**Kick-off: automatic sheet cutting cell**

Our company runs sheet cutting under contract inside customers' factories, and builds and maintains its own equipment. Night shifts fail because someone must load sheets and clear cut work. We need a fenced fibre laser cutting cell with an exchange table, a gantry loader and a sheet tower. We will build 20 a year.

**Work**
- Steel sheets of 3000 x 1500 mm, up to 500 kg each; cut work returns to store at the same weight
- 3 kW laser; rapid moves of at least 90 m/min; cut contours within 0.1 mm
- At least eight pallets in store, each with 3000 kg of sheet
- Table exchange within 25 s; clearing one sheet and fetching the next within 5 min, while the cutter works
- Sheets laid down within 10 mm, as the cutter then searches for the edge

**Site**
- Floor 14 x 17 m and 5.2 m clear height, with doors and arms swung out
- Empty mass up to 20 t, as haulage and cranes are hired by weight
- 400 V three-phase from a 63 A outlet, 32 kW connected; air at 6 bar; cooling water, oxygen and nitrogen on site
- The fume main ends in two hoses for 160 mm pipe
- Indoors, two shifts, with hot dross and metal dust

**Safety**
- Laser class 1 to EN 60825-1 during cutting
- Guards to ISO 13857; a full pallet must not fall if a drive fails

**Cost and supply**
The build cost should stay under 250,000 euros. Our technicians must be able to replace drives, guides and controls from trade stock. The works and its regular suppliers cover casting, turning, sheet cutting and bending, moulding, welding, forging, milling, extrusion, coating and electronics. Our mills take work up to about 1 m; longer milling goes out at a high price. Bar and tube come in 6 m lengths.

The designer's answer:

**1. What the loads ask**

A 500 kg sheet of 3000 x 1500 is about 14 mm thick. A full pallet holds an 85 mm stack and weighs about 3200 kg with its frame. The elevator platform adds about 600 kg, so the hoist lifts 3800 kg, or 37.3 kN. I estimate 1.5 t for the loader's carriage, column, tool and sheet.

**2. Flow: tower, cart, loader, table**

The elevator could hand pallets straight to the loader, but each would then wait for the other over 3330 mm of lift travel. A cart on floor rails separates them. It docks under the rack's lowest shelf, takes a pallet and runs under the loader. Nine shelves carry 3000 kg each. Two low places take 1600 kg each, so eleven pallets have twelve places with the cart.

**3. Two decks that pass each other**

A lifting exchange table needs a hoist for a loaded deck. Here both decks keep their level, 200 mm apart, and one chain pulls them in opposite directions. The upper deck straddles the lower on legs and clears its slat tips by 55 mm. The head's 315 mm height travel covers both levels. The exchange takes 5000/350 = 14.3 s, plus 3.4 s for the hatch shutter.

**4. A hollow bed, not a filled one**

Concrete in the two side walls would add 2 x 0.26 x 0.57 x 4.5 m x 2.4 t/m³ = 3.2 t and take the cell from about 18 t to 21 t, over the limit. The walls stay hollow and serve as fume ducts, with eight dampers and two 160 mm spigots. The bed is too long for our mills, so its top is bright flat bar, and rails and racks are shimmed true. This saves contract milling but puts accuracy into assembly.

The bridge is welded 6061-T6 aluminium, since its mass sets the acceleration: 3080 N / 220 kg = 14 m/s², less what the rotors' inertia takes. Set screws push the cutting pinions into mesh, to 0.02 mm of play.

**5. One loader beam on two C-frames**

Two beams would double the rails and racks. One 200 x 280 x 12 box carries the carriage; a closed section resists the twist of a load hung beside it.

The table lies beyond the front frame, so that frame carries about 23 kN from the carriage at the end of travel. With the beam's share, the arm sees 49 kN m at the post: 49e6 / 609e3 = 80 MPa. The rear frame is pulled up by about 6 kN. Each frame therefore has four foundation bolts, rated 25 kN each.

**6. Cups for raw sheets, forks for cut work**

Cups can't hold loose parts. Eighteen cups each hold about 560 N at 0.6 bar vacuum, 10 kN together against 4.9 kN. They work in three zones. If an outer zone fails, the rest can't balance a full 500 kg sheet, so each zone has a check valve and a vacuum switch. One more cup on a cylinder peels a corner, and a nozzle blows under it.

Two combs of 39 tines close from the sides. Tines and slats share a 75 mm pitch, which leaves 26 mm on each side of a tine. Stop bars strip the work off as the combs open. A self-locking worm drive turns the tool 90 degrees between its crosswise parking position and the pallet or table.

**7. Store and elevator**

- Pallet: six 60 x 80 x 4 tubes sag about 10 mm under 3 t, within the cups' 25 mm spring travel.
- Shelf rail: a 100 x 70 x 12 angle. A roller puts 5.2 kN on its ledge at 49 mm; spread over 100 mm that gives 107 MPa, or 160 MPa if only four of the six rollers bear, against 235 MPa for S235.
- Hoist: each chain carries 18.7 kN against 170 kN. Two safety gears hold 60 kN against 37.3 kN.

**8. Drives: needed against given**

| Axis | Needed | Drive gives |
|---|---|---|
| Bridge | 2.2 kN (220 kg, 10 m/s²) | 3.1 kN, 9.2 kN at peak |
| Head carriage | 0.44 kN (63 kg, 7 m/s²) | 0.48 kN, 1.44 kN at peak |
| Head height | 0.15 kN | 1.35 kN |
| Exchange | 1.7 kN (1.7 t, 1 m/s²) | 7.7 kN |
| Traverse | 1.5 kN | 5.0 kN |
| Lift | 12.3 kN | 16 kN, plus 8.8 kN from air balancers |
| Swivel | 330 N m | 460 N m |
| Elevator | 37.3 kN | 44.5 kN |
| Pallet transfer | 3 kN over the detent | 7.7 kN |
| Cart | 1.8 kN (3.65 t, 0.5 m/s²) | 4.0 kN |

Rotor inertia and drag come on top at bridge and head carriage; the peak force covers them. The fork drive gives 60 N m / 0.020 m = 3 kN for sliding alone. The traverse blocks see up to about 12 kN each and are rated 38.7 kN. At the hoist sprockets, half the torque shears a 20 mm cross pin at 76 MPa. The pin's hole weakens the 60 mm shaft more: about 1.5 kN m / 9200 mm³ = 163 MPa of rotating bending, before the notch. Its fatigue life has to be worked out, and the shaft thickened if it falls short.

**9. Light, people and leads**

Steel skins, lapped seams and OD 6+ windows enclose the beam. The beam is enabled only with the hatch shutter locked down. A fence closes off loader and tower; guard locks, scanners and stop stations act on one safety relay.

The fibre keeps a 200 mm bend radius. Energy chains serve bridge, head, loader and cart. No lead lies under the bed, where dross falls into four roll-out scrap carts.

**10. Making**

- Frames: sawn bar and tube, laser-cut plate, welded and painted; running faces masked. The 7.5 m beam is butt-welded from two lengths.
- Skins, cabinet, slats: laser-cut sheet, bent where needed. At 20 cells a year this needs no tooling.
- Saddles, head and carriage plates: milled, all under 1 m.
- Pins, studs, cart wheels: turned.
- Fence frames: bent from tube. The cabinet's I/O board: ordered from an electronics supplier.
- Bought: laser source, head, servos, reducers, gear motors, guides, racks, chains, bearings, cylinders, cups, controls.

**11. Assembly and service**

1. Weld, level and anchor the bed; fit rails and racks.
2. Align the table, roll in the decks, close and tension the chain.
3. Fit bridge and head, set the meshes, fit the bellows.
4. Lower the enclosure over the bed; fit the console.
5. Lay floor rails, set the cart, erect rack and elevator, insert pallets.
6. Set the C-frames and grout their bolts; add beam, carriage, column and tool.
7. Fit shutter, scrap carts, cabinet, leads and fence; prove the stop circuit.

The table's end beam unscrews so that the decks roll out. Yokes and slotted plates tension the chains.

**12. Check against the brief**

- Sheet size and 500 kg on the cups: met while all three vacuum zones work. The controller must close the combs under each lifted raw sheet before it travels and open them only over the table (the motion shown leaves this out), so that it can't drop on anyone inside after a stop; whether they take the jolt and clear the sag of a thin sheet is to be tested.
- 500 kg of cut work: strength met at rest, at about 120 MPa in the comb bar against 235 MPa for S235; fatigue at its leg welds is still to be calculated. The far tine tips sink more than 20 mm. To be tested; if parts slide, the bar must be stiffer.
- Laser 3 kW: met.
- Rapids: met; bridge and carriage run at 1700 mm/s, or 102 m/min.
- Contours within 0.1 mm: to be tested, as it rests on shimming.
- Eight pallets of 3000 kg: met, nine.
- Exchange within 25 s: met, 18 s plus ramps.
- Sheet change within 5 min: about 236 s of motion at full speed, 2 x 580/200 = 6 s of it for the combs under the raw sheet; to be tested with vacuum and settling times.
- Placing within 10 mm: to be tested. Pins locate only one long edge of the stack; each pallet needs another at a short edge. They are 65 mm high and miss the top 20 mm of a full stack; longer ones need more than the 80 mm free at the low places, so the spacing there must be reworked.
- Floor and height: met; 13.4 x 15.5 m with cabinet door and console swung out, 4.68 m high.
- Mass: about 18 t by estimate; to be weighed.
- Supply: 32 kW connected is missed by the sum of ratings, as 28 kW of motors and about 8 kW for the laser come to more. Whether the draw in use stays within 32 kW, or 46 A at unity power factor, is to be tested. The 3 kW motors of exchange, cart and pallet transfer must drop to 1.5 kW and the 2 kW traverse servo to 1 kW: 28 - 5.5 + 8 + 1 for fans and controls = 31.5 kW. That holds only if the laser is rated at no more than 8 kW, to be checked before it is ordered. These are also shaft ratings: the motors' losses exceed the 0.5 kW left, so the electrical inputs must be summed and the drives cut further. Half the force still covers each axis but the cart, where 2.0 kN leaves too little for rolling drag; twice the gear reduction keeps its 4.0 kN, or 1.0 kW at 250 mm/s. Air, water, gas and fume connections: met.
- Class 1: missed. The enclosure ends 230 mm above the floor, and stray light can leave there. The hatch shutter must reach down to the deck tracks, where the rollers pass, and steel skirts must close the gap and all else below it but the chain's slots. Their interlocked flap for the scrap carts and their light-trapped air inlets have to be worked out, and the stray light must then be measured.
- Guards: missed at the elevator. Fine mesh stands beside elevator and forks; the other distances are to be tested on site. The 1.5 m fence stands 0.43 m from the elevator's path, where ISO 13857 asks for 1.1 m; it must rise to 2.2 m, for which 0.4 m is enough. Posts, floor anchors and mesh for that height have to be worked out.
- Falling pallet: safety gears sized; drop test to be done. The joint over each hoist sheave relies on a hood and one M20 bolt and needs a proof load.
- Trade stock: met for drives and guides; missed for one control, as the cabinet's I/O board is our own and each site needs a spare. A stock I/O module must replace it.
- Dross and dust: bellows cover the guides of bed and bridge, but the head's height guides and ball screw reach bare below its cover and need a bellows too. The cabinet's outlet slots lack filters and must get them; wear over two shifts is to be tested.
- 250,000 euros: not costed; parts, hours and site work must be priced before release. The single beam, the unmilled bed and the sawn, welded frames serve it.

Accepted trade-offs: the pallets are open, so small parts need a sheet under them. The tool passes the loader's posts only with its forks drawn in. Rack and masts are welded on site, so moving a cell means cutting them.

Open points, not yet in the model that follows:
- Holding up its release: combs under raw sheets, skirts with their flap and air inlets, longer shutter, higher fence, smaller motors, hoist shaft at its pins.
- Due before the first delivery: end pin, longer pins, height bellows, cabinet filters, stock I/O module.

design.py (build123d, millimetres) builds the pieces and their assembly, and ends with product, the parts list, where each made piece names the folder of its shop programs. Part 1 of 8:

FILE: design.py
"""Fibre laser cutting cell: enclosed cutter with exchange table, gantry loader, sheet tower, pallet cart, cabinet and fence."""

import math
import re
from collections import namedtuple
from contextlib import contextmanager

from build123d import *


X, Y, Z = Vector(1, 0, 0), Vector(0, 1, 0), Vector(0, 0, 1)
SIDES = (-1, 1)
ON = (Align.CENTER, Align.CENTER, Align.MIN)
UNDER = (Align.CENTER, Align.CENTER, Align.MAX)
Stock = namedtuple("Stock", "kind w h wall", defaults=(0, 0))

STEEL, SHEET_STEEL, SHAFT_STEEL, STAINLESS = "mild steel S235", "steel DC01", "steel C45", "stainless steel 304"
ALUMINIUM, ACRYLIC = "aluminium 6061-T6", "acrylic"
WHITE, LIGHT, GREY, BLACK = "#e6e6e6 paint", "#cfcfcf paint", "#a6a6a6 paint", "#1f1f1f paint"
RED, GREEN, BRIGHT, BLACKENED, ANODISED = "#c4161c plastic", "#36443a plastic", "steel", "blackened steel", "aluminium"
PALE, DARK = "#cfcfcf plastic", "#3c3c3c plastic"
RUNNING_FACES = ("Deck track", "Pallet track", "Mast guide", "Floor rail", "Pallet hook", "Shelf rail", "Chain guide")  # masked for painting

# ---- Work
SHEET_L, SHEET_W, SHEET_T, STACK = 3000, 1500, 3, 4

# ---- Standard parts and bought units
PITCH = {3: 0.5, 4: 0.7, 5: 0.8, 6: 1, 8: 1.25, 10: 1.5, 12: 1.75, 16: 2, 20: 2.5}
CLEARANCE = {3: 3.2, 4: 4.5, 5: 5.5, 6: 6.6, 8: 9, 10: 11, 12: 13.5, 16: 17.5, 20: 21, 22: 22.5}
CAP_HEAD = {3: (5.5, 2.5), 4: (7, 3), 5: (8.5, 4), 6: (10, 5), 8: (13, 6), 10: (16, 8), 12: (18, 10), 16: (24, 14), 20: (30, 17)}  # ISO 4762: head, key
HEXAGON = {8: (13, 5.3, 6.8), 16: (24, 10, 14.8)}  # ISO 4017 and 4032: flats, head, nut
BOX_SCREWS = {4: "Button screw M4x10", 5: "Button screw M5x8", 6: "Button screw M6x12"}
PLATE, SKIN, CAP_T, SINK = 20, 2, 5, 10
WAY_IN = 150
FOOT_D, FOOT_H = 160, 80
ROLLER_D, ROLLER_W, ROLLER_STUD, ROLLER_SEAT = 52, 25, (20, 41), 25  # stud track roller KR52
BUFFER_D, BUFFER_L, BUFFER_Z = 50, 40, 45
ROLLER_STOP, STOP_H = Stock("rect", 25, 20), 35
CASTOR_H, CASTOR_D, CASTOR_HOLES = 100, 75, (61.5, 51.5)
STUDS = {  # thread, pitch and length of what screws in by its own stud
    "Levelling foot": (20, 2.5, 45), "Thickness gauge": (22, 1.5, 72), "Buffer": (10, 1.5, 18), "Cup stem": (22, 1.5, 72),
    "Green button": (22, 1.5, 30), "Black button": (22, 1.5, 30), "Stop button": (22, 1.5, 30), "Main switch": (22, 1.5, 30),
    "Stack light": (22, 1.5, 20), "Cabinet lock": (22, 1.5, 14), "Board pillar": (3, 0.5, 6),
    "Peel barrel": (22, 1.5, 60), "Air nozzle": (22, 1.5, 72)}
OWN_THREADS = {  # male or not, thread, pitch and its ends along z
    "Panel nut": (False, 22, 1.5, 0, 6), "Track roller": (True, 20, 1.5, -ROLLER_SEAT, -ROLLER_STUD[1]),
    "Ball screw": (True, 12, 1, 40, 49), "Lock nut": (False, 12, 1, 0, 8), "Anchor rod": (True, 16, 2, 0, 130)}
KEY_W = {22: 6, 32: 10, 40: 12}  # DIN 6885, by shaft
Guide = namedtuple("Guide", "rail_w rail_h waist pitch sink h gap w length steel holes screw")
GUIDE_30 = Guide(28, 26, 20.5, 80, 12, 45, 6, 60, 97.4, 70, (40, 40), "Cap screw M8x25")  # profile rail size 30
GUIDE_20 = Guide(20, 17.5, 14.6, 60, 8.5, 30, 4.6, 44, 77.5, 50.5, (36, 32), "Cap screw M5x20")  # profile rail size 20
GUIDE_20_ON_TUBE = GUIDE_20._replace(screw="Cap screw M5x16")
LONG_RAIL, LIFT_RAIL, CROSS_RAIL, HEAD_RAIL = 3720, 1600, 1900, 520
Rack = namedtuple("Rack", "piece module teeth w back hole sink screw")
RACK_2 = Rack("Rack m2", 2, 160, 24, 22, 14, 7, "Cap screw M6x30")
RACK_3 = Rack("Rack m3", 3, 128, 29, 26, 17, 9, "Cap screw M8x35")
RACK_SCREWS, BACKLASH, SHRINK = 8, 0.2, 0.04
CUTTING_BACKLASH, MESH_PLAY, PILOT_L = 0.02, 0.5, 16  # on the cutting axes a set screw pushes the reducer toward its rack
BRIDGE_TEETH, HEAD_TEETH, TRAVERSE_TEETH, LIFT_TEETH, FORK_TEETH = 30, 24, 24, 27, 20
Servo = namedtuple("Servo", "name side pilot circle shaft length screw")
SERVO_750 = Servo("Servo 750 W", 80, 70, 90, 19, 140, "Cap screw M5x20")  # 80 flange
SERVO_2K = Servo("Servo 2 kW", 130, 110, 145, 22, 190, "Cap screw M8x25")  # 130 flange
SERVO_3K = Servo("Servo 3 kW", 130, 110, 145, 24, 260, "Cap screw M8x25")  # 130 flange
SERVO_FLANGE, GEARED_FLANGE, SERVO_SHAFT_L = 12, 15, 35
Reducer = namedtuple("Reducer", "name ratio side pilot circle shaft reach length servo screw")
BRIDGE_REDUCER = Reducer("Bridge reducer", 5, 115, 110, 130, 32, 70, 120, SERVO_2K, "Cap screw M8x25")
HEAD_REDUCER = Reducer("Head reducer", 5, 90, 80, 100, 22, 50, 100, SERVO_750, "Cap screw M6x30")
TRAVERSE_REDUCER = Reducer("Traverse reducer", 20, 115, 110, 130, 32, 70, 135, SERVO_2K, "Cap screw M8x25")
LIFT_REDUCER = Reducer("Lift reducer", 50, 142, 130, 165, 40, 70, 175, SERVO_3K, "Cap screw M10x30")
Geared = namedtuple("Geared", "name bore flange holes housing width motor length screw")
FORK_MOTOR = Geared("Fork motor", 20, 108, 92, 100, 112, 100, 290, "Cap screw M8x25")
CHAIN_MOTOR = Geared("Travel motor", 40, 190, 152, 180, 190, 170, 520, "Cap screw M12x35")
HOIST_MOTOR = Geared("Hoist motor", 60, 290, 248, 280, 280, 260, 820, "Cap screw M16x35")
Bearing = namedtuple("Bearing", "name bore side holes flange hub height ring screw grub")
UCF204 = Bearing("UCF204", 20, 86, 64, 12, 25.5, 33.3, 30, "Cap screw M10x30", 6)
UCF208 = Bearing("UCF208", 40, 130, 102, 15, 36, 51.2, 53, "Cap screw M12x35", 8)
UCF212 = Bearing("UCF212", 60, 175, 143, 18, 48, 68.7, 77, "Cap screw M16x35", 10)
HUB = {20: (32, 6), 40: (60, 12), 60: (100, 20)}  # by shaft: hub and cross pin; long shafts are pinned, not keyed
SHRINK_DISC, PAD_T = {20: 60, 40: 110, 60: 170}, 20
Chain = namedtuple("Chain", "pitch roller tooth rows width plate teeth span")
DECK_CHAIN = Chain(19.05, 12.07, 11.1, (0,), 22.7, 16.1, 17, 281)  # 12B-1
PALLET_CHAIN = Chain(19.05, 12.07, 11.1, (0,), 22.7, 16.1, 17, 96)  # 12B-1
HOIST_CHAIN = Chain(31.75, 19.05, 18.2, (-18.2, 18.2), 80, 26.4, 15, 138)  # 20B-2
SPROCKET_HUB, LINK_REACH = 30, 40
Tensioner = namedtuple("Tensioner", "yoke chain link_l yoke_l half screws_at gap tapped screw")  # two screws draw the chain's end toward its link
DECK_TENSIONER = Tensioner("Deck chain yoke", DECK_CHAIN, 57, 20, 28, 19, 46, 57, "Hex screw M8x80")  # takes up 39
HOIST_TENSIONER = Tensioner("Hoist chain yoke", HOIST_CHAIN, 150, 30, 43, 29, 50, 60, "Hex screw M16x100")  # takes up 35 at each end
IDLER_W, NUT_H, ANCHOR_D = 26, 6, 30
FORK_SHAFT, DRIVE_SHAFT, HOIST_SHAFT, SPACER = Stock("round", 20), Stock("round", 40), Stock("round", 60), Stock("tube", 15, 15, 3)
Turned = namedtuple("Turned", "steps bore", defaults=(0,))  # steps: diameter and length of each, from the large end
LEAD_IN = 1
GUIDE_30_SET, GUIDE_20_SET = "profile rail and carriage 30, preloaded, 38.7 kN", "profile rail and carriage 20, preloaded, 17.8 kN"
RACK_2_SET, RACK_3_SET = "rack and pinion set, module 2, hardened and ground", "rack and pinion set, module 3, hardened and ground"
DECK_CHAIN_SET = "roller chain 12B-1, 579 pitches, with attachment links and tension yoke"
HOIST_CHAIN_SET = "roller chain 20B-2, 291 pitches, 170 kN, with anchor link and two tension yokes"
PEEL_SET = "vacuum lifting air cylinder 40 x 30, nose M22, hollow non-rotating rod"
SLEW_SET = "slewing drive with servo motor 400 V 400 W, brake, 15:1 and worm 61:1, sealed"

# ---- Decks
DECK_L, DECK_IN, DECK_Y, EXCHANGE = 3200, 1538, 7580, 5000
# The upper deck straddles the lower on legs: both carry their slats above the table's beams, where the forks get in, and pass with 55 clear
UPPER_DECK_Z, LOWER_DECK_Z = 810, 610
SIDE_BAR, DECK_TUBE, TRACK = Stock("rect", 25, 80), Stock("box", 40, 80, 4), Stock("rect", 25, 30)
DECK_SIDE = DECK_IN / 2 + SIDE_BAR.w
TRACK_PLAY = 1
HOLDERS, HOLDER_L, HOLDER_T, HOLDER_PITCH, HOLDER_SLOT = 5, (DECK_L - 3 * DECK_TUBE.w) / 2, 5, 320, 32
SLATS, SLAT_PITCH, SLAT_T, SLAT_H, SLAT_TEETH, SLAT_TOOTH = 40, 75, 3, 105, 34, 45
DECK_ROLLERS, DECK_ROLLER_PITCH, DECK_LEG_PITCH = 4, 900, 1040
DECK_LINK_Y, DECK_LINK_H = SIDE_BAR.h - DECK_L / 2, 125
INDEX_X, INDEX_REACH, LUG_T = 300, 75, 12  # a bolt locates the deck under the head
BOLT_STROKE, BOLT_AXIS, BOLT_TIP = 30, 25, 80

# ---- Bed
BED_Y0, BED_L, BED_TOP, BED_CLEAR, WALL_X = 700, 4500, 900, 270, 880
BED_Y = BED_Y0 + BED_L / 2
BED_BAR, BED_CROSS, DUCT = Stock("rect", 300, 30), Stock("box", 200, 150, 12), Stock("tube", 160, 160, 8)
BED_X, BED_Z0 = WALL_X + BED_BAR.w / 2, BED_CLEAR + BED_BAR.h
WALL_H = BED_TOP - BED_BAR.h - BED_Z0
BAY, BED_RIB_PITCH = 1050, (BED_L - PLATE) / 5
TRAY_X, TRAY_W, TRAY_Z, TRAY_CASTORS = (-1500, 900), 870, (CASTOR_H + 8, 215), (1500, 740)  # the scrap carts roll out to the left, under bed and enclosure
DAMPER_W, DAMPER_H, DAMPER_Z, DUCT_DROP = 300, 140, 390, 20
TRACK_BLOCK = Stock("rect", 60, 30)
TRACK_GAP = WALL_X - DECK_SIDE - TRACK_PLAY - TRACK.w
TRACK_BLOCK_PITCH, DECK_TRACK_L, DECK_TRACK_JOINT = 560, 4100, 5090
STOP_POST, DECK_POST, DECK_POST_L = Stock("rect", 50, 40), Stock("rect", 110, 30), 390
DECK_CHAIN_X, DECK_CHAIN_Z, DECK_IDLER_Y = -(DECK_SIDE + LINK_REACH), 554, 850
RAIL_STOP, RAIL_STOP_PAD, RAIL_STOP_SCREWS, RAIL_STOP_SINK, OVERRUN = (80, 20, 25), 20, (-35, -65), 7, 10
BED_RAIL_X, BED_RACK_X, BED_BUFFER_X = 930, 1022, 1100
DECK_STUD = Turned([(44, WALL_X + DECK_CHAIN_X - IDLER_W / 2 - 6), (27, 6)])

# ---- Outer table
TABLE_Y0, TABLE_L, TABLE_TOP = BED_Y0 + BED_L, 4020, 650
TABLE_BEAM, TABLE_LEG, TABLE_CROSS = Stock("box", 60, 300, 6), Stock("box", 140, 140, 8), Stock("box", 140, 80, 5)
TABLE_LEG_X, TABLE_LEG_Y, TABLE_LEG_PITCH, LEG_HOLE_Z = 820, 7500, 1620, 145
TABLE_Z0 = TABLE_TOP - TABLE_BEAM.h
UPPER_SIDE, UPPER_ROLLER_DROP = DECK_SIDE + TRACK_BLOCK.h, UPPER_DECK_Z - TABLE_TOP - ROLLER_D / 2  # its track is flush with the table
DECK_SHAFT_L = WALL_X + TABLE_BEAM.w + PAD_T + CHAIN_MOTOR.width + 40 + DECK_CHAIN_X + 11

# ---- Cutting bridge and head
BRIDGE_Y, BRIDGE_L, BRIDGE_W, BRIDGE_H, BRIDGE_T, BRIDGE_BAY = 2865, 2240, 260, 200, 12, 300
BRIDGE_SEAT = (70, 25)
BRIDGE_WALL = [(0, 0), (BRIDGE_T, 0), (BRIDGE_T, 160), (27, 175), (BRIDGE_SEAT[0], 175), (BRIDGE_SEAT[0], BRIDGE_H), (0, BRIDGE_H)]
SADDLE_L, SADDLE_W, SADDLE_T, SADDLE_Y, SADDLE_BLOCKS = 600, 250, 25, 60, (-130, 290)
BRIDGE_STROKE, BRIDGE_TRIP, BRIDGE_OVERRUN = 3050, 15, 60  # limit switches and buffers stand so far beyond the stroke
SADDLE_TOP = BED_TOP + GUIDE_30.h + SADDLE_T
SADDLE_X = WALL_X + SADDLE_W / 2
SADDLE_MOTOR = BED_RACK_X + BRIDGE_TEETH * RACK_2.module / 2 - SADDLE_X
BRIDGE_WEB_T = 8
BRIDGE_TOP = SADDLE_TOP + BRIDGE_WEB_T + BRIDGE_H
BRIDGE_RAIL_Y, BRIDGE_RACK_Y, CARRIAGE_BLOCK_PITCH = 80, 128, 130
HEAD_W, HEAD_FRONT, HEAD_BACK, HEAD_PLATE_Z = 220, -140, 210, (SADDLE_TOP + 3, 1630)
HEAD_FACE = HEAD_FRONT - PLATE
END_RIB_X, END_RIB_TONGUE, RIB_H = 3 * BRIDGE_BAY - PLATE / 2, (100, 210), 155  # the end ribs carry the head carriage's buffers
END_RIB_PORT, END_RIB_PORT_Z = (90, 30), 90  # for the leads that cross the bridge
STRIKER_X, STRIKER_SCREWS = END_RIB_X - BUFFER_L - OVERRUN - (SHEET_W + STOP_POST.h) / 2, 26
HEAD_RAIL_X, HEAD_RAIL_Z, HEAD_BLOCK_PITCH = 70, 1235, 110
NOZZLE_Z, HEAD_RANGE = 950, (-255, 60)
SLIDE_Z, SLIDE_W, SLIDE_H, SLIDE_T, RISER = NOZZLE_Z + 380, 190, 310, 20, Stock("rect", 45, 25)
BALL_SCREW_D, BALL_SCREW_L, BALL_SCREW_LEAD, BALL_SCREW_Z, BALL_SCREW_OFF = 16, 500, 10, 1500, 28
BRACKET_H = 130
HEIGHT_STOP_X, HEIGHT_OVERRUN = 35, 3  # the nut's bracket meets two stops so far beyond each end of the stroke
HEAD_COVER = [(-380, 1208), (-380, 1790), (-345, 1840), (90, 1840), (215, 1715), (215, 1208)]
HEAD_PORT, HEAD_REACH = (0, 1600), 55
HEAD_AXIS_Y = HEAD_FACE - GUIDE_20.h - RISER.h - SLIDE_T - HEAD_REACH
Bellows = namedtuple("Bellows", "piece length w h folds seat tab_y")
PLEAT, CLOTH, END_FRAME, TAB_L, TAB_W, TAB_HOLES = 25, 1, 3, 26, 50, (15, 30)
BED_BELLOWS = Bellows("Bed bellows", 1880, 146, 68, 84, SADDLE_TOP - BED_TOP, 25)
BRIDGE_BELLOWS = Bellows("Bridge bellows", 977, 294, 64, 44, GUIDE_20.h + PLATE, -14)
BELLOWS_BAR = Stock("rect", 30, BRIDGE_BELLOWS.seat)

# ---- Enclosure
HOUSE_X, HOUSE_W, HOUSE_L, HOUSE_Z0, HOUSE_TOP = -50, 3040, 5350, 230, 2480
HOUSE_TUBE, DOOR_BEAM, ROOF_RIB = Stock("box", 60, 60, 4), Stock("box", 90, 90, 5), Stock("box", 30, 20, 2)
HOUSE_POST, HOUSE_IN = HOUSE_TUBE._replace(wall=5), HOUSE_W / 2 - SKIN
HOUSE_H, HOUSE_Z = HOUSE_TOP - HOUSE_Z0, (HOUSE_TOP + HOUSE_Z0) / 2
NOSE_L, NOSE_R, NOSE_TAIL, FRONT_POST_Y, NOSE_SCREW_Y = 510, 140, 172, 170, 157
PANEL_PITCH, PANEL_FLANGE, SEAM = 1210, 78, 4
WINDOW_Z, WINDOW_H, PANE_T = 1740, 385, 3
DOOR_X0, DOOR_X1, DOOR_Z0, DOOR_Z1, DOOR_R, DOOR_TRAVEL = -1340, 590, 395, 2270, 150, 880
DOOR_X, DOOR_Z, DOOR_H = (DOOR_X0 + DOOR_X1) / 2, (DOOR_Z0 + DOOR_Z1) / 2, DOOR_Z1 - DOOR_Z0
LEAF_W, LEAF_T, LEAF_LAP, DOOR_PANE_W = 1000, 3, 15, 740
DOOR_FACE = FRONT_POST_Y - HOUSE_TUBE.w / 2 - DOOR_BEAM.w
HANDLE, HANDLE_L, HANDLE_X, HANDLE_PITCH, HANDLE_OFF = Stock("box", 30, 30, 3), 1070, 470, 640, 55
HANDLE_POST = Stock("round", 16)
GREY_X0, GREY_X1, BEAD_W, BEAD_H = 630, 1320, 12, 20
NOSE = [(NOSE_TAIL, HOUSE_TOP), (0, HOUSE_TOP), (0, HOUSE_Z0), (NOSE_TAIL, HOUSE_Z0)]
ROOF_W, ROOF_BAY = 2880, (HOUSE_L - NOSE_L) / 3
FAN_X, FAN_D, FAN_H = 700, 330, 115
FAN_GAP, ROOF_IN = 200, (ROOF_W - ROOF_RIB.w) / 2
TRIM_W, TRIM_EDGE, TRIM_Y = 45, 25, 80
HATCH_W, HATCH_TOP = 2400, 980
SHUTTER_W, SHUTTER_Z, SHUTTER_OFF, SHUTTER_FLANGE, SHUTTER_TONGUE = 2460, (470, 1150), 10, 45, 1580
SHUTTER_GUIDE, SHUTTER_GUIDE_L, SHUTTER_SILL, SHUTTER_PORT_X = (50, 20), 1030, 8, 160
PANE_LAP, PANE_HOLE = 30, 8
HOUSE_LEG, HOUSE_LEG_YS = Stock("box", 40, 40, 3), (225, BED_Y - BAY, BED_Y, 5290)
HOUSE_RAIL_L = HOUSE_L - SKIN - FRONT_POST_Y + HOUSE_TUBE.w / 2
HOUSE_CROSS_L = 2 * (HOUSE_IN - HOUSE_TUBE.w)
SIDE_PANEL = [(PANEL_FLANGE, HOUSE_TOP), (0, HOUSE_TOP), (0, HOUSE_Z0), (HOUSE_TUBE.w - SEAM, HOUSE_Z0)]
DOOR_PANE_X = (LEAF_W - DOOR_PANE_W) / 2 - LEAF_LAP - 10
DOOR_STOP_X, DOOR_STOP_Z = (LEAF_W - ROLLER_STOP.w) / 2 - 2 * LEAF_LAP - DOOR_TRAVEL, DOOR_Z0 - 8

# ---- Console
ARM_PIPE, CONSOLE_PIVOT_X, CONSOLE_REACH, CONSOLE_ARM_Z, CONSOLE_TOP = Stock("tube", 70, 70, 6), 1375, 700, 2560, 2070
CONSOLE_W, CONSOLE_H, CONSOLE_TILT, CONSOLE_T = 180, 760, 12, 6
SCREEN = (380, 640, 45)
KEYBOARD, KEY_TRAY, KEY_TRAY_T = (450, 160, 22), (550, 220), 4
ARM_FOOT, ARM_FOOT_T, ARM_PAD, ARM_FLANGE, ARM_FLANGE_T, ARM_HOLES = (170, 240), 12, 150, 120, 14, 96
SOCKET, ARM_PORT_D = 70, 18
CONSOLE_KNEE = (-55 - CONSOLE_H * math.sin(math.radians(CONSOLE_TILT)), -CONSOLE_H * math.cos(math.radians(CONSOLE_TILT)))
CONSOLE_LINE = [(40, 0), (-55, 0), CONSOLE_KNEE, (CONSOLE_KNEE[0] - 220, CONSOLE_KNEE[1])]

# ---- Cabinet
CABINET_X, CABINET_Y, CABINET_W, CABINET_D, CABINET_TOP, CABINET_R = 2750, 60, 780, 1040, 1780, 60
CABINET_Z0 = CASTOR_H + 8
CABINET_DOOR, CABINET_DOOR_AT, CABINET_DOOR_D = (940, 1480), (535, 920), 14
FASCIA_Z, BUTTONS, SWITCH_Z, VENT, VENT_T, VENT_X, VENT_Z = 1316, (-280, -135, 135, 280), 1142, 170, 4, 200, 285
GEAR_PLATE, GEAR_PLATE_Z, GEAR_PLATE_OFF, GEAR_PLATE_T = (900, 1240), 1050, 30, 4
BOARD_L, BOARD_W, BOARD_T, BOARD_HOLES, PILLAR_H = 150, 80, 1.6, [(x, s * y) for x, y in ((-70, 35), (0, 21), (70, 35)) for s in (-1, 1)], 10
BOARD_CHANNELS, BOARD_PITCH, BOARD_TERMINAL_Y, BOARD_R = 6, 22, 33, 2
CABINET_SEAM, CABINET_LIP, CABLE_GATE, GATE_L, GATE_W, GATE_R = 300, 72, (-50, 985), 240, 60, 20
CABINET_DOOR_LINE = [(y * CABINET_DOOR[0] / 2, z * CABINET_DOOR_D) for y, z in ((1, 0), (1, 1), (-1, 1), (-1, 0))]
GEAR_PLATE_LINE = [(y * GEAR_PLATE[0] / 2, z * GEAR_PLATE_OFF) for y, z in ((1, 0), (1, 1), (-1, 1), (-1, 0))]
LAMP_AT, LAMP_D, LAMP_H, LAMP_Z, ROOF_SCREWS = (-200, 140), 60, 50, 145, (540, 740)
LOCK_AT, CABINET_CASTORS, BOARD_AT = (190, 1125), (600, 820), (30, -350)
DOOR_LAP, CAM_REACH, INLET_AT = 25, 115, (150, 700)
CAM_Z = -(CABINET_DOOR_D + 0.5 + SKIN + 0.1)
GEAR = {  # where the control gear sits on its plate
    "Servo drive": [(110 * k, 460) for k in range(-3, 4)], "Inverter": [(165 * k, 190) for k in range(-2, 3)],
    "Main breaker": [(-240, -110)], "Line filter": [(-140, -110)],
    "Contactor": [(-45, -110), (35, -110)], "Power supply": [(130, -110)], "Safety relay": [(230, -110)], "Feedback unit": [(350, -110)],
    "Earth bar": [(170, -350)], "PLC": [(-280, -350)], "Height controller": [(300, -350)],
    "Control breaker": [(-400, -530), (-400, -110)], "Branch breaker": [*[(100 * k, -530) for k in range(-2, 3)], (-325, -110)]}
BOXES = {  # width, height and depth of the boxed units
    "Laser source": (480, 800, 180), "Servo drive": (90, 200, 180), "Inverter": (140, 220, 170), "Mains inlet": (110, 130, 110),
    "Main breaker": (54, 90, 75), "Earth bar": (30, 100, 15),
    "Feedback unit": (120, 150, 170), "Contactor": (55, 120, 120), "Line filter": (80, 160, 90), "Power supply": (85, 125, 130),
    "Safety relay": (45, 100, 115), "PLC": (200, 100, 85), "Height controller": (150, 100, 50), "Damper": (DAMPER_W, DAMPER_H, 60),
    "Field box": (240, 120, 60), "Tool box": (110, 40, 45), "Valve block": (110, 40, 45), "Supply panel": (360, 240, 100),
    "Gas valve": (60, 90, 90), "Ejector": (45, 130, 50), "Limit switch": (26, 40, 26),
    "Height sensor": (40, 60, 40), "Branch breaker": (54, 90, 75), "Control breaker": (54, 90, 75), "Door lock": (40, 110, 26),
    "Stop station": (68, 90, 55), "Area scanner": (100, 130, 110), "Dump valve": (110, 40, 45), "Balance regulator": (45, 60, 70)}

# ---- Tower
TOWER_X, TOWER_Y, TOWER_W, TOWER_TOP = -5990, 11590, 1820, 4350
PALLET_W, PALLET_L, PALLET_TUBES, PALLET_ROLLER_PITCH = 1600, 3100, 6, 700
PALLET_TUBE, TOWER_POST, TOWER_TUBE = Stock("box", 60, 80, 4), Stock("box", 160, 100, 8), Stock("box", 100, 100, 5)
SHELF_RAIL, SHELF_L, TIE = Stock("angle", 70, 100, 12), 1720, Stock("box", 80, 60, 4)
PALLET_PLAY, PALLET_MITRE = 4, 55  # room on each side between the rails of shelf and cart; the end bars' mitres lead the pallet in
PALLET_TRACK_Y = (PALLET_L + TRACK.w) / 2 + PALLET_PLAY
TOWER_IN = PALLET_L / 2 + PALLET_PLAY + SHELF_RAIL.w
TOWER_OUT = TOWER_IN + TOWER_POST.h
SHELF_X, SHELF_Z, SHELF_PITCH, SHELVES = -5920, 1100, 365, 9
SPARE_SHELVES = (-165, 205)  # the low homes of the pallets on elevator and cart: twelve places for eleven pallets
TIE_PITCH, ROOF_BEAM_X = 1260, (-430, 310)
CLAD_W, CLAD_H, CLAD_Z, POST_SCREWS = 880, 1745, 2595, (64, 80)
FIELD_AT, FIELD_COLUMNS, FIELD_ROWS, FIELD_PITCH, FIELD_SLOT = (415, 800), 9, 13, (74, 102), (84, 30)
HOOK_REACH, HOOK_Y, HOOK_T, HOOK_JAW, HOOK_DROP, HOOK_FLARE = 110, 1390, 12, 38, 70, 8
DOG_D, DOG_SEAT, DOG_DUCK = 30, 20, 40  # the elevator dips by DOG_DUCK to take the dog under a hook
DETENT, DETENT_T = (12, 24), 1  # a strip that a shelved pallet's leading roller must climb
DATUM_PIN_D, DATUM_PIN_H, DATUM_PIN_Y = 24, 65, 1000
DATUM_PIN, DOG_BAR = Turned([(DATUM_PIN_D + 10, 8), (DATUM_PIN_D, DATUM_PIN_H - 8)]), Stock("tube", DOG_D, DOG_D, 5)

# ---- Elevator
MAST_X, MAST_Y, MAST_TOP, TRANSFER = -7650, 1910, 4450, 1800
MAST, HEAD_BEAM, MAST_GUIDE = Stock("box", 120, 120, 8), Stock("box", 120, 200, 6), Stock("rect", 40, 40)
MAST_GUIDE_Z, HEAD_STUB_L, LOW_TIE_Z = (330, 4300), 330, 760
LIFT_BEAM, LIFT_CROSS, LIFT_BEAM_X, LIFT_TRACK_X = Stock("box", 80, 200, 8), Stock("box", 120, 60, 6), (-8780, -6910), (-8560, -6805)
LIFT_IN = PALLET_L / 2 + TRACK_PLAY + TRACK.w
LIFT_CROSS_XS = (-8220, -7870, -7220)
HOIST_Y, HOIST_Z, HOIST_MOTOR_Y, SHEAVE_GAP = 1715, 170, 920, 100
CARRIER_W, CARRIER_Z, CARRIER_T, CARRIER_GAP, GUIDE_ROLLER_ZS = 280, (-190, 370), 25, 3, (-150, 330)
SIDE_ROLLER_ZS, ROLLER_LUG, ROLLER_LUG_L = (-70, 245), Stock("rect", 25, 50), 80
CATCH, CATCH_Z, CATCH_EAR, CATCH_HOLES = (140, 90), 88, 15, (184, 56)
HOIST_TRIP, HOIST_OVERRUN = 10, 30  # limit switches and end stops stand so far beyond the travel
TAKE_UP, TAKE_UP_T, TAKE_UP_SCREWS, TAKE_UP_SLOT = (-58, 25), 12, (-28, 66), (-12, 5)  # the extractor's idlers slide on slotted plates
STOP_BLOCK, STOP_BLOCK_L, JACK_AT = Stock("rect", 25, 50), 40, (-76, 22)
PALLET_CHAIN_Y, PALLET_CHAIN_DROP = 1460, 110
CHAIN_GUIDE, CHAIN_GUIDE_L = Stock("rect", 10, 16), 1650
GUARD_L, GUARD_Y, GUARD_VENTS, GUARD_VENT, GUARD_VENT_PITCH = 2300, -450, 16, (100, 8), 40
MAST_FACE = MAST_Y - MAST.w / 2
TIE_X = (MAST_X + HEAD_BEAM.w / 2, TOWER_X + TOWER_W / 2)
LOW_TIE_X = (MAST_X + MAST.w / 2, TOWER_X - TOWER_W / 2 + 130)
SHEAVE_T, SHEAVE_CHEEK = 20, (196, 240)
SHEAVE_HOOD = [(y * SHEAVE_CHEEK[0] / 2, z * SHEAVE_CHEEK[1] / 2) for y, z in ((-1, -0.1), (-1, 1), (1, 1), (1, -0.1))]
OUTRIGGER_Y = (LIFT_IN + LIFT_BEAM.w, MAST_FACE - MAST_GUIDE.w - CARRIER_GAP - CARRIER_T)
LIFT_NOSE, NOSE_PLATE_L = Stock("rect", 30, 100), 300
PALLET_STUD = Turned([(44, LIFT_IN - LIFT_NOSE.w - TAKE_UP_T - PALLET_CHAIN_Y - IDLER_W / 2 - 6), (27, 6)])
EXTRACTOR_SHAFT_Y = (2 - LIFT_IN, LIFT_IN + LIFT_BEAM.w + PAD_T + CHAIN_MOTOR.width + 40)

# ---- Cart
CART_X, CART_PALLET_Z, CART_END, CART_GAUGE, WHEELBASE = -4050, 730, 1450, 3090, 1520
FLOOR_RAIL, FLOOR_RAIL_X, CART_TUBE = Stock("rect", 40, 30), (-6850, 2350), Stock("box", 80, 80, 5)
WHEEL_D, WHEEL_FLANGE, WHEEL_W, WHEEL_PLATE_T = 200, (228, 12), 58, 15
AXLE_Z, CART_LEG_Z0, CART_LOW_L = FLOOR_RAIL.h + WHEEL_D / 2, 255, WHEELBASE - 250
CART_TOP_L, PALLET_BOLT_D = 1740, 20
PALLET_TUBE_PITCH = (PALLET_W - PALLET_TUBE.w) / (PALLET_TUBES - 1)
CART_TOP = CART_PALLET_Z - ROLLER_D / 2 - TRACK.h
WHEEL_Y = (CART_GAUGE - FLOOR_RAIL.w) / 2 - TRACK_PLAY - WHEEL_FLANGE[1]
CART_WHEEL = Turned([WHEEL_FLANGE, (WHEEL_D, WHEEL_W - WHEEL_FLANGE[1]), (HUB[40][0], SPROCKET_HUB)], DRIVE_SHAFT.w)
WHEEL_PLATE = [(-110, -96), (110, -96), (190, 0), (190, 100), (35, 280), (-35, 280), (-190, 100), (-190, 0)]
CART_CROSS_Z, HANGER_IN = CART_TOP - 1.5 * CART_TUBE.h - 5, 250  # a second bearing so far inside each wheel's takes its moment off the axle
HANGER_TOP = CART_CROSS_Z - CART_TUBE.h / 2 - AXLE_Z
AXLE_HANGER = [(-110, -96), (110, -96), (110, 100), (30, HANGER_TOP), (-30, HANGER_TOP), (-110, 100)]
ELEVATOR_RANGE = (CART_PALLET_Z - SHELF_Z - DOG_DUCK, (SHELVES - 1) * SHELF_PITCH)

# ---- Loader gantry
FRAME_YS, POST_X, FRAME_BASE_X, FRAME_ARM_X, FRAME_TOP = (9600, 13540), -1885, (-2480, 690), (-2070, -170), 2160
FRAME_TUBE, FRAME_ARM = Stock("box", 250, 250, 10), Stock("box", 200, 220, 12)
FRAME_SOLE, FRAME_SOLE_X, FRAME_FEET, FRAME_RIB_X = (660, 540), (-2150, 330), (350, 410), (-280, -70, 70, 280)
FRAME_FLANGE, FLANGE_T, FRAME_BOLTS = (380, 360), 25, (300, 300)
POST_Z0 = FOOT_H + PLATE + FRAME_TUBE.h
POST_L = FRAME_TOP - FRAME_ARM.h - 2 * FLANGE_T - POST_Z0
ARM_PORT_X = -1700
BEAM, BEAM_FACE, BEAM_Y, BEAM_L = Stock("box", 200, 280, 12), -190, 10480, 7500
BEAM_X, BEAM_TOP, SEAT_REACH = BEAM_FACE - BEAM.w / 2, FRAME_TOP + PLATE + BEAM.h, 130
BEAM_Z = BEAM_TOP - BEAM.h / 2
BEAM_RAIL_PITCH, BEAM_RACK_X, BEAM_BUFFER_X = 200, -286, -340
TROUGH_L, TROUGH_Y, TROUGH_Z, TROUGH_W = 1900, 9000, 2290, 200
COLUMN_Y, TRAVERSE_RANGE, TRAVERSE_BUFFERS, LIFT_RANGE = 11840, (-4400, 1150), (-4450, 1850), (-700, 300)
CARRIAGE_W, CARRIAGE_Z, CARRIAGE_T, SHELF_D = 490, (2185, 2745), 25, 280
CARRIAGE_BACK = BEAM_FACE + GUIDE_30.h
CARRIAGE_FACE = CARRIAGE_BACK + CARRIAGE_T
TRAVERSE_BLOCK_PITCH, TRAVERSE_MOTOR_Y, LIFT_MOTOR_Z = 370, 120, 2630
LIFT_RAIL_YS, LIFT_BLOCK_ZS, LIFT_RAIL_Z, LIFT_RACK_Y = (-30, 80), (2270, 2690), 2660, -97
HOOD = [(-640, 2545), (-640, 2810), (-460, 2900), (-260, 2900), (-120, 2760)]
COLUMN, COLUMN_TOP, COLUMN_PAD, COLUMN_PAD_L = Stock("box", 120, 120, 8), 3785, Stock("rect", 200, 15), 1700
COLUMN_FLANGE, GUSSET_H, GUSSET_T = 560, 260, 12
COLUMN_PORT_Z = 1730
BALANCER_D, BALANCER_Y, BALANCER_Z, BALANCER_FEET, ROD_LUG_Z = 110, 210, (1990, 3300), (2320, 2722), 1640
PISTON_Z = BALANCER_Z[0] + 80 - LIFT_RANGE[0]
SLEW_D, SLEW_H, SLEW_CIRCLES = 340, 70, (290, 180)

# ---- Tool
TOOL_X, TOOL_TOP, TOOL_L, TOOL_W = -250, 1060, 2950, 1400
CUP_TUBE, SPINE, SPINE_Y, SPINE_L, HUB_TUBE_X, RUNG_X = Stock("box", 60, 50, 3), Stock("box", 80, 80, 5), 300, 1760, 200, (330, 480)
HUB_PLATE_Z, HUB_TUBE_L = TOOL_TOP + SPINE.h, 2 * SPINE_Y + SPINE.w
SLEW_Z = HUB_PLATE_Z + PLATE
COLUMN_Z0 = SLEW_Z + SLEW_H + PLATE
CUP_D, CUP_DROP, CUP_H, CUP_PITCH = 125, 70, 26, 400
CUP_FRAME_L, PEEL_Y, PEEL_STROKE, PEEL_H, BLAST_Y = 2900, -620, 30, 90, -520  # one corner cup peels the sheet, and air is blown under it
CUP_LIP_Z = TOOL_TOP - CUP_TUBE.h - CUP_DROP
CHEEK_X, CHEEK_T, CHEEK_L, FORK_Z, FORK_BLOCK_YS = 670, 10, 1400, 1115, (110, 640)
FORK_BEAM, FORK_TUBE, TINE = Stock("box", 40, 80, 6), Stock("box", 40, 40, 4), Stock("box", 20, 30, 2)
FORK_LEG, FORK_GAP, HANGER_T = Stock("rect", 40, 40), RACK_2.w + 2, 12
FORK_X = CHEEK_X + CHEEK_T + GUIDE_20.h + FORK_BEAM.w + FORK_GAP / 2
OUTER_CHEEK_X = 2 * FORK_X - CHEEK_X
FORK_BEAM_Z = {1: FORK_Z + 59, -1: FORK_Z - 9}  # the rear comb's racks run over the pinions, the front comb's under them
FORK_OUT, FORK_RANGE, FORK_RACK_Y = 1480, (-580, 300), 24 * math.pi * RACK_2.module
TINES, TINE_L, TINE_TOP = 39, 840, 915
STOP_TUBE, STOP_Y, PUSHER_STROKE, PUSHER_SIDE, PUSHER_Y = Stock("box", 30, 30, 3), 1280, 510, 54, (60, 700)
PUSHER_Z, PUSHER_REACH = TOOL_TOP + 105, STOP_Y + STOP_TUBE.w - sum(PUSHER_Y) / 2
CHEEK_H, STOP_Z = 145, TINE_TOP + 25

# ---- Fence
FENCE_H, FENCE_POST, FENCE_TUBE, FENCE_R, FENCE_GAP = 1585, Stock("box", 50, 50, 5), Stock("box", 20, 20, 2), 60, 40
FENCE_Z, FENCE_SCREW_PITCH, MESH_PITCH, MESH_WIRE = (100, 1500), 1150, 50, 2
FENCE_BAYS = {"wide": 1800, "usual": 1520, "narrow": 1130}
FINE_MESH, FINE_BAYS = (20, 100), (15, 16, 17, 24)  # slots that keep an arm out beside elevator and forks (ISO 13857)
FENCE_START, FENCE_FOOT_T = (1140, 5520), 10
GATE_BAY, GATE_SWING, GATE_LOCK = 23, 113, (110, 180, 40)  # the bay behind the enclosure is a gate
FENCE_RUNS = [(X, ["wide"]), (Y, ["wide"] * 5), (-X, ["usual"] * 8), (-Y, ["narrow"] + ["usual"] * 3), (X, ["usual"] * 4), (-Y, ["wide", "usual"]), (X, ["usual"])]
SPUR_POST = 22  # a narrow bay runs on from this post; the two runs back to the enclosure keep clear of the open forks

# ---- Ribbed plugs in open tube ends
PLUG_L, PLUG_GRIP = 8, 0.05
OPEN_ENDS = {  # tube: its plug, its length and the ends that a hand can reach
    "Door handle": ("30x30", HANDLE_L, SIDES), "Tine": ("20x30", TINE_L, SIDES), "Stop bar": ("30x30", TOOL_L, SIDES), "Comb bar": ("40x40", TOOL_L, SIDES),
    "Fork beam left": ("40x80", CROSS_RAIL, SIDES), "Fork beam right": ("40x80", CROSS_RAIL, SIDES), "Cup end tube": ("60x50", TOOL_W, SIDES),
    "Tool hub tube": ("80x80", HUB_TUBE_L, SIDES), "Cart top beam": ("80x80", CART_TOP_L, SIDES),
    "Lift beam front": ("80x200", LIFT_BEAM_X[1] - LIFT_BEAM_X[0], (-1,)), "Lift beam rear": ("80x200", LIFT_BEAM_X[1] - LIFT_BEAM_X[0], (-1,)),
    "Tower tie": ("80x60", TIE_X[1] - TIE_X[0], (1,)), "Low tie": ("80x60", LOW_TIE_X[1] - LOW_TIE_X[0], (1,))}

# ---- Cable ways
LANE, BEND_RATIO, PORT_D, WIRE_LEVELS = 15, 4, 50, (240, 275)
FLOOR_DUCT, FLOOR_DUCT_L = ((2670, 1300), (1270, 3560)), 2300
BED_CHAIN_X, BED_CHAIN_Z, BED_BOX_Y = 1290, (630, 1070), 4400
BRIDGE_CHAIN_Y, CHAIN_SEAT, HEAD_LOOP_Z, FIBRE_BEND = 272, 18, 2250, 200
CHAIN_ARM, CHAIN_ARM_L, CHAIN_ARM_GRIP, CHAIN_END_X = Stock("angle", 50, 50, 5), 375, 120, 150
FLOOR_WAY_Y, TOWER_WAY_X, CART_WAY_Y = 9100, -8600, 12500
CART_CHAIN_W, CART_CHAIN_H, CART_ARM_X, CART_ARM_Z, DOCK_SWITCH_Z = 40, 16, -(WHEELBASE + CART_TUBE.w) / 2, CART_CROSS_Z + CART_TUBE.h / 2, 420
CART_CHAIN_Z = (CART_CHAIN_H / 2, CART_ARM_Z - CHAIN_ARM_L - CART_CHAIN_H / 2)
STATION_Z, SCANNER_X, TOWER_BOX_Z, REGULATOR_AT = 1300, -1300, 600, (-225, 212)
POST_PORT_Z, BEAM_BOX_Y, CARRIAGE_PORT, HOSE_Z = 480, 11250, (140, 2590), 973

# ---- The loader's energy chain
CHAIN_X, CHAIN_Z, CHAIN_BEND_Y, CHAIN_W, CHAIN_H = -520, (2310, 2510), 9400, 92, 30


# ======== Sketches and features that pieces share


def row(count, pitch, middle=0):
    return [middle + (k - (count - 1) / 2) * pitch for k in range(count)]


def corners(dx, dy):
    return [(x, y) for x in row(2, dx) for y in row(2, dy)]


def circle(d, count=4, start=45):
    turns = [math.radians(start + k * 360 / count) for k in range(count)]
    return [(d / 2 * math.cos(a), d / 2 * math.sin(a)) for a in turns]


def span(ends):
    return ends[1] - ends[0]


def mid(ends):
    return (ends[0] + ends[1]) / 2


def pitch_radius(chain):
    return chain.pitch / 2 / math.sin(math.pi / chain.teeth)


def rack_length(rack):
    return rack.teeth * math.pi * rack.module


def section(stock):
    """The section of a stock bar, across x. An angle has its heel on the axis."""
    with BuildSketch(Plane.YZ) as sketch:
        if stock.kind == "box":
            RectangleRounded(stock.w, stock.h, 2 * stock.wall)
            RectangleRounded(stock.w - 2 * stock.wall, stock.h - 2 * stock.wall, stock.wall, mode=Mode.SUBTRACT)
        elif stock.kind == "rect":
            Rectangle(stock.w, stock.h)
        elif stock.kind == "angle":
            Rectangle(stock.w, stock.wall, align=Align.MIN)
            Rectangle(stock.wall, stock.h, align=Align.MIN)
        else:
            Circle(stock.w / 2)
            if stock.wall:
                Circle(stock.w / 2 - stock.wall, mode=Mode.SUBTRACT)
    return sketch.sketch


def outline(*points):
    """A polygon in the open sketch, whichever way round its corners are given."""
    area = sum(a[0] * b[1] - a[1] * b[0] for a, b in zip(points, points[1:] + points[:1]))
    Polygon(*(points if area > 0 else points[::-1]), align=None)


def folded(line, t, radius):
    """The section of a bent sheet, across x: the metal lies to the left of the line, and radius is the bends' inside."""
    points = [Vector(*p) for p in line]
    ways = [(b - a).normalized() for a, b in zip(points, points[1:])]
    lefts = [Z.cross(way) for way in ways]
    other = [p + (a + b) * (t / (1 + a.dot(b))) for p, a, b in zip(points, lefts[:1] + lefts, lefts + lefts[-1:])]
    with BuildSketch(Plane.YZ) as sketch:
        outline(*[(p.X, p.Y) for p in points + other[::-1]])
        for k in range(1, len(points) - 1):
            outside, inside = (points[k], other[k]) if ways[k].dot(lefts[k - 1]) > 0 else (other[k], points[k])
            fillet(sketch.vertices().sort_by_distance(inside)[0], radius)
            fillet(sketch.vertices().sort_by_distance(outside)[0], radius + t)
    return sketch.sketch


def disc(d, z0, z1, mode=Mode.ADD):
    with Locations((0, 0, z0)):
        Cylinder(d / 2, z1 - z0, align=ON, mode=mode)


def slab(w, h, z0, z1, x=0, y=0, mode=Mode.ADD):
    with Locations((x, y, z0)):
        Box(w, h, z1 - z0, align=ON, mode=mode)


def drill(piece):
    """The hole series of a piece: every hole that the layout's screws, pins, shafts and cables ask of it."""
    for size, mouths in hole_series(piece).items():
        with BuildPart(mode=Mode.PRIVATE) as tool:
            disc(size.d, -size.depth, 0)
            if size.kind == "countersunk":
                Cone(size.d / 2, size.d, size.d / 2, align=UNDER)
            if size.pitch:
                core, floor = size.d - size.pitch, -size.depth - 2 * size.pitch
                disc(core, floor, 0)
                with Locations((0, 0, floor)):
                    Cone(0, core / 2, 0.3 * core, align=UNDER)
        with Locations(*mouths):
            add(tool.part, mode=Mode.SUBTRACT)


def cap_screw(d, length):
    head, key = CAP_HEAD[d]
    with BuildPart() as part:
        disc(head, 0, d)
        disc(d, -length, 0)
        with BuildSketch(Plane.XY.offset(d)):
            RegularPolygon(key / 2, 6, major_radius=False)
        extrude(amount=-0.55 * d, mode=Mode.SUBTRACT)
    return part.part


def button_screw(d, length):
    with BuildPart() as part:
        disc(1.75 * d, 0, 0.1 * d)
        with Locations((0, 0, 0.1 * d)):
            Cone(0.875 * d, 0.45 * d, 0.45 * d, align=ON)
        disc(d, -length, 0)
        with BuildSketch(Plane.XY.offset(0.55 * d)):
            RegularPolygon(d / 3, 6, major_radius=False)
        extrude(amount=-0.35 * d, mode=Mode.SUBTRACT)
    return part.part


def hex_screw(d, length):
    flats, head, _ = HEXAGON[d]
    with BuildPart() as part:
        with BuildSketch():
            RegularPolygon(flats / 2, 6, major_radius=False)
        extrude(amount=head)
        disc(d, -length, 0)
    return part.part


def set_screw(d, length):
    with BuildPart() as part:
        disc(d, -length, 0)
        with BuildSketch():
            RegularPolygon(d / 4, 6, major_radius=False)
        extrude(amount=-0.4 * length, mode=Mode.SUBTRACT)
    return part.part


def cross_pin(d, length):
    with BuildPart() as part:
        disc(d, 0, length)
        chamfer(part.edges().filter_by(GeomType.CIRCLE), 0.5)
    return part.part


def rail_section(guide, play=0):
    w, n, h = guide.rail_w / 2 + play, guide.waist / 2 + play, guide.rail_h
    half = [(w, -play), (w, 0.45 * h), (n, 0.58 * h), (n, 0.68 * h), (w, 0.8 * h), (w, h + play)]
    with BuildSketch(Plane.YZ) as sketch:
        outline(*half, *[(-y, z) for y, z in half[::-1]])
    return sketch.sketch


def guide_rail(piece, guide, length):
    with BuildPart() as part:
        extrude(rail_section(guide), amount=length / 2, both=True)
        drill(piece)
    return part.part


def guide_block(piece, guide):
    with BuildPart() as part:
        slab(guide.steel, guide.w, guide.gap, guide.h)
        slab(guide.length, guide.w - 2, guide.gap, guide.h - 2)  # end caps with their wipers
        extrude(rail_section(guide, 0.02), amount=guide.length, both=True, mode=Mode.SUBTRACT)
        drill(piece)
    return part.part


def toothed_rack(rack):
    m, half, lean = rack.module, rack_length(rack) / 2, math.tan(math.radians(20))
    tip, root = math.pi * m / 4 - m * lean, math.pi * m / 4 + 1.25 * m * lean
    tooth = [(-root, -1.25 * m), (-tip, m), (tip, m), (root, -1.25 * m)]
    with BuildPart() as part:
        with BuildSketch():
            outline((half, -1.25 * m), (half, -rack.back), (-half, -rack.back), (-half, -1.25 * m),
                    *[(x + u, v) for x in row(rack.teeth, math.pi * m) for u, v in tooth])
        extrude(amount=rack.w)
        drill(rack.piece)
    return part.part


def gear_section(module, teeth, backlash=BACKLASH):
    """Involute teeth of 20 degrees, the first on +x."""
    r, pressure = module * teeth / 2, math.radians(20)
    base, root, tip = r * math.cos(pressure), r - 1.25 * module, r + module

    def flank(radius, k, side):
        slope = math.acos(base / max(radius, base))
        half = (math.pi * module - 2 * backlash) / (4 * r) + math.tan(pressure) - pressure - math.tan(slope) + slope
        turn = 2 * math.pi * k / teeth + side * half
        return radius * math.cos(turn), radius * math.sin(turn)

    with BuildSketch() as sketch:
        with BuildLine():
            for k in range(teeth):
                for side in SIDES:
                    for ends in ((base, r), (r, tip)):
                        ThreePointArc(flank(ends[0], k, side), flank(mid(ends), k, side), flank(ends[1], k, side))
                Line(flank(tip, k, -1), flank(tip, k, 1))
                Polyline(flank(base, k, 1), flank(root, k, 1), flank(root, k + 1, -1), flank(base, k + 1, -1))
        make_face()
    return sketch.sketch


def tube_plug(stock):
    w, h = stock.w - 2 * stock.wall + PLUG_GRIP, stock.h - 2 * stock.wall + PLUG_GRIP
    with BuildPart() as part:
        with BuildSketch():
            RectangleRounded(w, h, stock.wall)
        extrude(amount=-PLUG_L)
        slab(w - stock.wall - 2, h - stock.wall - 2, -PLUG_L, -2, mode=Mode.SUBTRACT)
    return part.part


def keyed_pinion(rack, teeth, bore, backlash=BACKLASH):
    with BuildPart() as part:
        extrude(gear_section(rack.module, teeth, backlash), amount=rack.w, dir=Z)
        disc(bore - SHRINK, 0, rack.w, Mode.SUBTRACT)
        slab(6.6, KEY_W[bore], 0, rack.w, x=bore / 2 - 0.5, mode=Mode.SUBTRACT)
    return part.part


def servo_case(servo):
    with BuildPart() as part:
        with BuildSketch():
            RectangleRounded(servo.side, servo.side, 6)
        extrude(amount=SERVO_FLANGE)
        with BuildSketch() as stator:
            Rectangle(servo.side, servo.side)
            chamfer(stator.vertices(), 0.31 * servo.side)
        extrude(amount=servo.length)
        disc(servo.pilot - 0.04, -4, 0)
        disc(0.7 * servo.side, servo.length, servo.length + 28)  # encoder cap
        slab(36, 32, servo.length - 46, servo.length - 14, x=servo.side / 2)  # keyed socket for power, brake and encoder
        disc(servo.shaft + 0.1, -4, servo.length - 10, Mode.SUBTRACT)
        disc(servo.side / 2 + 1, 24, servo.length - 49, Mode.SUBTRACT)
        drill(servo.name + " case")
    return part.part


def servo_rotor(servo):
    with BuildPart() as part:
        disc(servo.shaft, -SERVO_SHAFT_L, servo.length - 11)
        disc(servo.side / 2, 25, servo.length - 50)
    return part.part


def reducer_case(reducer):
    servo = reducer.servo
    with BuildPart() as part:
        with BuildSketch():
            RectangleRounded(reducer.side, reducer.side, 6)
        extrude(amount=SERVO_FLANGE)
        disc(reducer.side - 4, 0, reducer.length)
        with BuildSketch(Plane.XY.offset(reducer.length)):
            RectangleRounded(servo.side, servo.side, 6)
        extrude(amount=-24)
        disc(reducer.pilot - 0.04, -PILOT_L, 0)
        disc(servo.pilot, reducer.length - 5, reducer.length, Mode.SUBTRACT)
        disc(reducer.shaft + 10.1, -PILOT_L, reducer.length, Mode.SUBTRACT)
        disc(reducer.side - 29, 19, 51, Mode.SUBTRACT)
        drill(reducer.name + " case")
    return part.part


def reducer_output(reducer):
    with BuildPart() as part:
        disc(reducer.shaft, 2 - reducer.reach, 0)
        disc(reducer.shaft + 10, -12, 20)
        disc(reducer.side - 30, 20, 50)  # planet carrier
        slab(6, KEY_W[reducer.shaft], 4 - reducer.reach, 26 - reducer.reach, x=reducer.shaft / 2 - 0.5)  # key
    return part.part

def reducer_input(reducer):
    with BuildPart() as part:
        disc(reducer.shaft + 10, 50.5, reducer.length - 8)
        disc(reducer.servo.shaft, reducer.length - SERVO_SHAFT_L - 2, reducer.length, Mode.SUBTRACT)
    return part.part


def geared_case(unit):
    """A right-angle gear motor on its output flange; the motor points along x."""
    axis = Plane((0, 0, unit.width / 2 + 4), x_dir=Y, z_dir=X)
    start, cowl = 0.75 * unit.housing, 0.8 * unit.length
    with BuildPart() as part:
        with BuildSketch():
            RectangleRounded(unit.flange, unit.flange, 8)
        extrude(amount=GEARED_FLANGE)
        disc(unit.housing, 0, unit.width)
        with BuildSketch(axis):
            Circle(0.33 * unit.housing)
        extrude(amount=start)
        with BuildSketch(axis.offset(start)):  # finned stator
            Circle(0.43 * unit.motor)
            with PolarLocations(0.44 * unit.motor, 16):
                Rectangle(0.1 * unit.motor, 4)
        extrude(amount=cowl - start)
        with BuildSketch(axis.offset(cowl)):  # cowl over brake and fan
            Circle(unit.motor / 2)
        extrude(amount=unit.length - cowl)
        with Locations((mid((start, cowl)), 0, axis.origin.Z + unit.motor / 2)):  # terminal box
            Box(unit.motor / 2, unit.motor / 2, unit.motor / 3)
        disc(HUB[unit.bore][0] + 0.1, 0, unit.width, Mode.SUBTRACT)
        disc(unit.housing - 29, unit.width / 2 - 16, unit.width / 2 + 16, Mode.SUBTRACT)
        drill(unit.name + " case")
    return part.part


def geared_output(unit):
    with BuildPart() as part:
        disc(HUB[unit.bore][0], 2, unit.width + 40)
        disc(unit.housing - 30, unit.width / 2 - 15, unit.width / 2 + 15)  # output wheel
        disc(SHRINK_DISC[unit.bore], unit.width + 10, unit.width + 38)
        disc(unit.bore, 0, unit.width + 40, Mode.SUBTRACT)
    return part.part


def bearing_housing(unit):
    with BuildPart() as part:
        with BuildSketch():
            RectangleRounded(unit.side, unit.side, (unit.side - unit.holes) / 2)
        extrude(amount=unit.flange)
        disc(0.76 * unit.side, 0, unit.hub)
        disc(unit.ring + 0.1, 0, unit.hub, Mode.SUBTRACT)
        drill(unit.name + " housing")
    return part.part


def bearing_ring(unit):
    with BuildPart() as part:
        disc(unit.ring, 2, unit.height + 2)
        disc(unit.bore, 0, unit.height + 2, Mode.SUBTRACT)
        drill(unit.name + " ring")
    return part.part


def chain_loop(chain):
    """A roller chain round its two sprockets, as a band with the way for the teeth."""
    d, length = 2 * pitch_radius(chain), chain.span * chain.pitch
    with BuildPart() as part:
        with BuildSketch(), Locations((length / 2, 0)):
            SlotCenterToCenter(length, d + chain.plate)
            SlotCenterToCenter(length, d - chain.plate, mode=Mode.SUBTRACT)
        extrude(amount=chain.width / 2, both=True)
        for z in chain.rows:
            with BuildSketch(Plane.XY.offset(z)), Locations((length / 2, 0)):
                SlotCenterToCenter(length, d + 0.6 * chain.plate)
            extrude(amount=chain.tooth / 2 + 0.3, both=True, mode=Mode.SUBTRACT)
    return part.part


def sprocket(piece, chain, bore, hub=0):
    r = pitch_radius(chain)
    with BuildPart() as part:
        for z in chain.rows:
            with BuildSketch(Plane.XY.offset(z)):
                Circle(r + chain.plate / 4)
                with PolarLocations(r, chain.teeth):
                    Circle(chain.roller / 2, mode=Mode.SUBTRACT)
                    Rectangle(chain.plate, chain.roller, align=(Align.MIN, Align.CENTER), mode=Mode.SUBTRACT)
            extrude(amount=chain.tooth / 2, both=True)
        disc(2 * r - chain.plate - 0.06, -chain.width / 2, chain.width / 2)
        if hub:
            disc(hub, 0, chain.width / 2 + SPROCKET_HUB)
        Hole(bore / 2)
        drill(piece)
    return part.part


def sleeve(d, bore, length):
    with BuildPart() as part:
        Cylinder(d / 2, length)
        Hole(bore / 2)
    return part.part


def chain_link(piece, chain, length, back, side, inner):
    """An attachment link astride the chain's run, which lies along x; y points out of the loop."""
    with BuildPart() as part:
        slab(length, back + inner, -side, chain.width / 2 + 5, y=(back - inner) / 2)
        slab(length, 30, -chain.width / 2 - 0.05, chain.width / 2 + 0.05, y=chain.plate / 2 + 0.05 - 15, mode=Mode.SUBTRACT)
        drill(piece)
    return part.part


def chain_anchor(piece, tensioner, length, back=None, side=None):
    """A block that takes a chain's end; y points out of the loop."""
    chain, back = tensioner.chain, back or tensioner.half
    cheek = chain.width / 2 + 5
    with BuildPart() as part:
        slab(length, back + tensioner.half, -(side or cheek), cheek, y=(back - tensioner.half) / 2)
        Box(length, chain.plate + 0.1, chain.width + 0.1, mode=Mode.SUBTRACT)
        drill(piece)
    return part.part


def bellows(cover):
    """A pleated way cover along x: a roof over rail and rack and a skirt toward the cut, with a frame and a screw tab at each end."""
    with BuildPart() as part:
        for k, x in enumerate(row(2 * cover.folds + 1, (cover.length / 2 - END_FRAME) / cover.folds)):
            eaves, skirt, h = -cover.w / 2, cover.w / 2 - PLEAT * (k % 2), cover.h - PLEAT * (k % 2)
            with BuildSketch(Plane.YZ.offset(x)):
                outline((skirt, h), (skirt, 1), (skirt - CLOTH, 1), (skirt - CLOTH, h - CLOTH), (eaves, h - CLOTH), (eaves, h))
        loft(ruled=True)
        for s in SIDES:
            slab(END_FRAME, cover.w, cover.h - PLEAT, max(cover.h, cover.seat + END_FRAME), x=s * (cover.length - END_FRAME) / 2)
            slab(TAB_L, TAB_W, cover.seat, cover.seat + END_FRAME, x=s * (cover.length + TAB_L) / 2, y=cover.tab_y)
        drill(cover.piece)
    return part.part


def appliance(piece, w, h, d):
    """A boxed unit on a foot with a screw tab at each end and a terminal strip on its face."""
    with BuildPart() as part:
        slab(w, h, 0, d)
        chamfer(part.edges().group_by(Axis.Z)[-1], min(w, h, d) / 15)
        slab(w, h + 32, 0, 3)
        slab(0.6 * w, 0.12 * h, d, d + 8, y=-0.3 * h)
        slab(0.6 * w, 0.2 * h, d - 1, d, y=0.25 * h, mode=Mode.SUBTRACT)
        drill(piece)
    return part.part


def hexagon_nut(flats, d, h):
    with BuildPart() as part:
        with BuildSketch():
            RegularPolygon(flats / 2, 6, major_radius=False)
            Circle(d / 2, mode=Mode.SUBTRACT)
        extrude(amount=h)
    return part.part


def panel_button(piece, d, h):
    with BuildPart() as part:
        disc(d, h - 10, h)
        fillet(part.edges().sort_by(Axis.Z)[-1], 4)
        disc(29, 0, h - 10)
        disc(22, -STUDS[piece][2], 0)
    return part.part


def door_opening():
    with BuildSketch(Plane.XZ) as sketch:
        with Locations((DOOR_X, DOOR_Z)):
            Rectangle(DOOR_X1 - DOOR_X0, DOOR_H)
        fillet(sketch.vertices().group_by(Axis.X)[0], DOOR_R)
    return sketch.sketch


def cover_bead():
    """The raised edge of the service cover, which follows the nose."""
    with BuildSketch() as sketch:
        with Locations((NOSE_L, 0)):
            RectangleRounded(2 * (NOSE_L + BEAD_H), HOUSE_H + 2 * BEAD_H, NOSE_R + BEAD_H)
            RectangleRounded(2 * NOSE_L, HOUSE_H + 1, NOSE_R, mode=Mode.SUBTRACT)
        Rectangle(2 * NOSE_TAIL, 2 * HOUSE_H, mode=Mode.INTERSECT)
    return sketch.sketch


def cabinet_side():
    with BuildSketch() as sketch:
        outline((0, CASTOR_H), (CABINET_D, CASTOR_H), (CABINET_D, CABINET_TOP), (0, CABINET_TOP))
        fillet(sketch.vertices().group_by(Axis.X)[0], CABINET_R)
    return sketch.sketch


def hoop_reach(bay):
    """From the middle of a fence bay to the centre line of its frame's upright."""
    return (bay - FENCE_POST.w - FENCE_TUBE.w) / 2 - FENCE_GAP


def fence_hoop(piece, bay):
    """Half the frame of a fence panel."""
    reach, half = hoop_reach(bay), span(FENCE_Z) / 2
    with BuildPart() as part:
        with BuildLine() as path:
            FilletPolyline((0, -half), (reach, -half), (reach, half), (0, half), radius=FENCE_R)
        sweep(Pos(0, -half) * section(FENCE_TUBE), path=path.line)
        drill(piece)
    return part.part


def fence_mesh(bay, pitch=(MESH_PITCH, MESH_PITCH)):
    w, h = 2 * hoop_reach(bay), span(FENCE_Z)
    columns, rows = round(w / pitch[0]), round(h / pitch[1])
    opening = Wire.make_rect(w / columns - MESH_WIRE, h / rows - MESH_WIRE)
    openings = [Pos(x, y) * opening for x in row(columns, w / columns) for y in row(rows, h / rows)]
    with BuildPart() as part:
        extrude(Face(Wire.make_rect(w + MESH_WIRE, h + MESH_WIRE), openings), amount=MESH_WIRE, dir=Z)
    return part.part


def turned_outline(turned):
    """Half the section of a stepped round piece, with a chamfer on each step's free end and in the bore."""
    points, z, r = [], 0, turned.bore / 2
    for d, length in turned.steps:
        points += [(d / 2, z), (d / 2, z + length - LEAD_IN), (d / 2 - LEAD_IN, z + length)]
        z += length
    return points + ([(r + LEAD_IN, z), (r, z - LEAD_IN), (r, 0)] if r else [(0, z), (0, 0)])
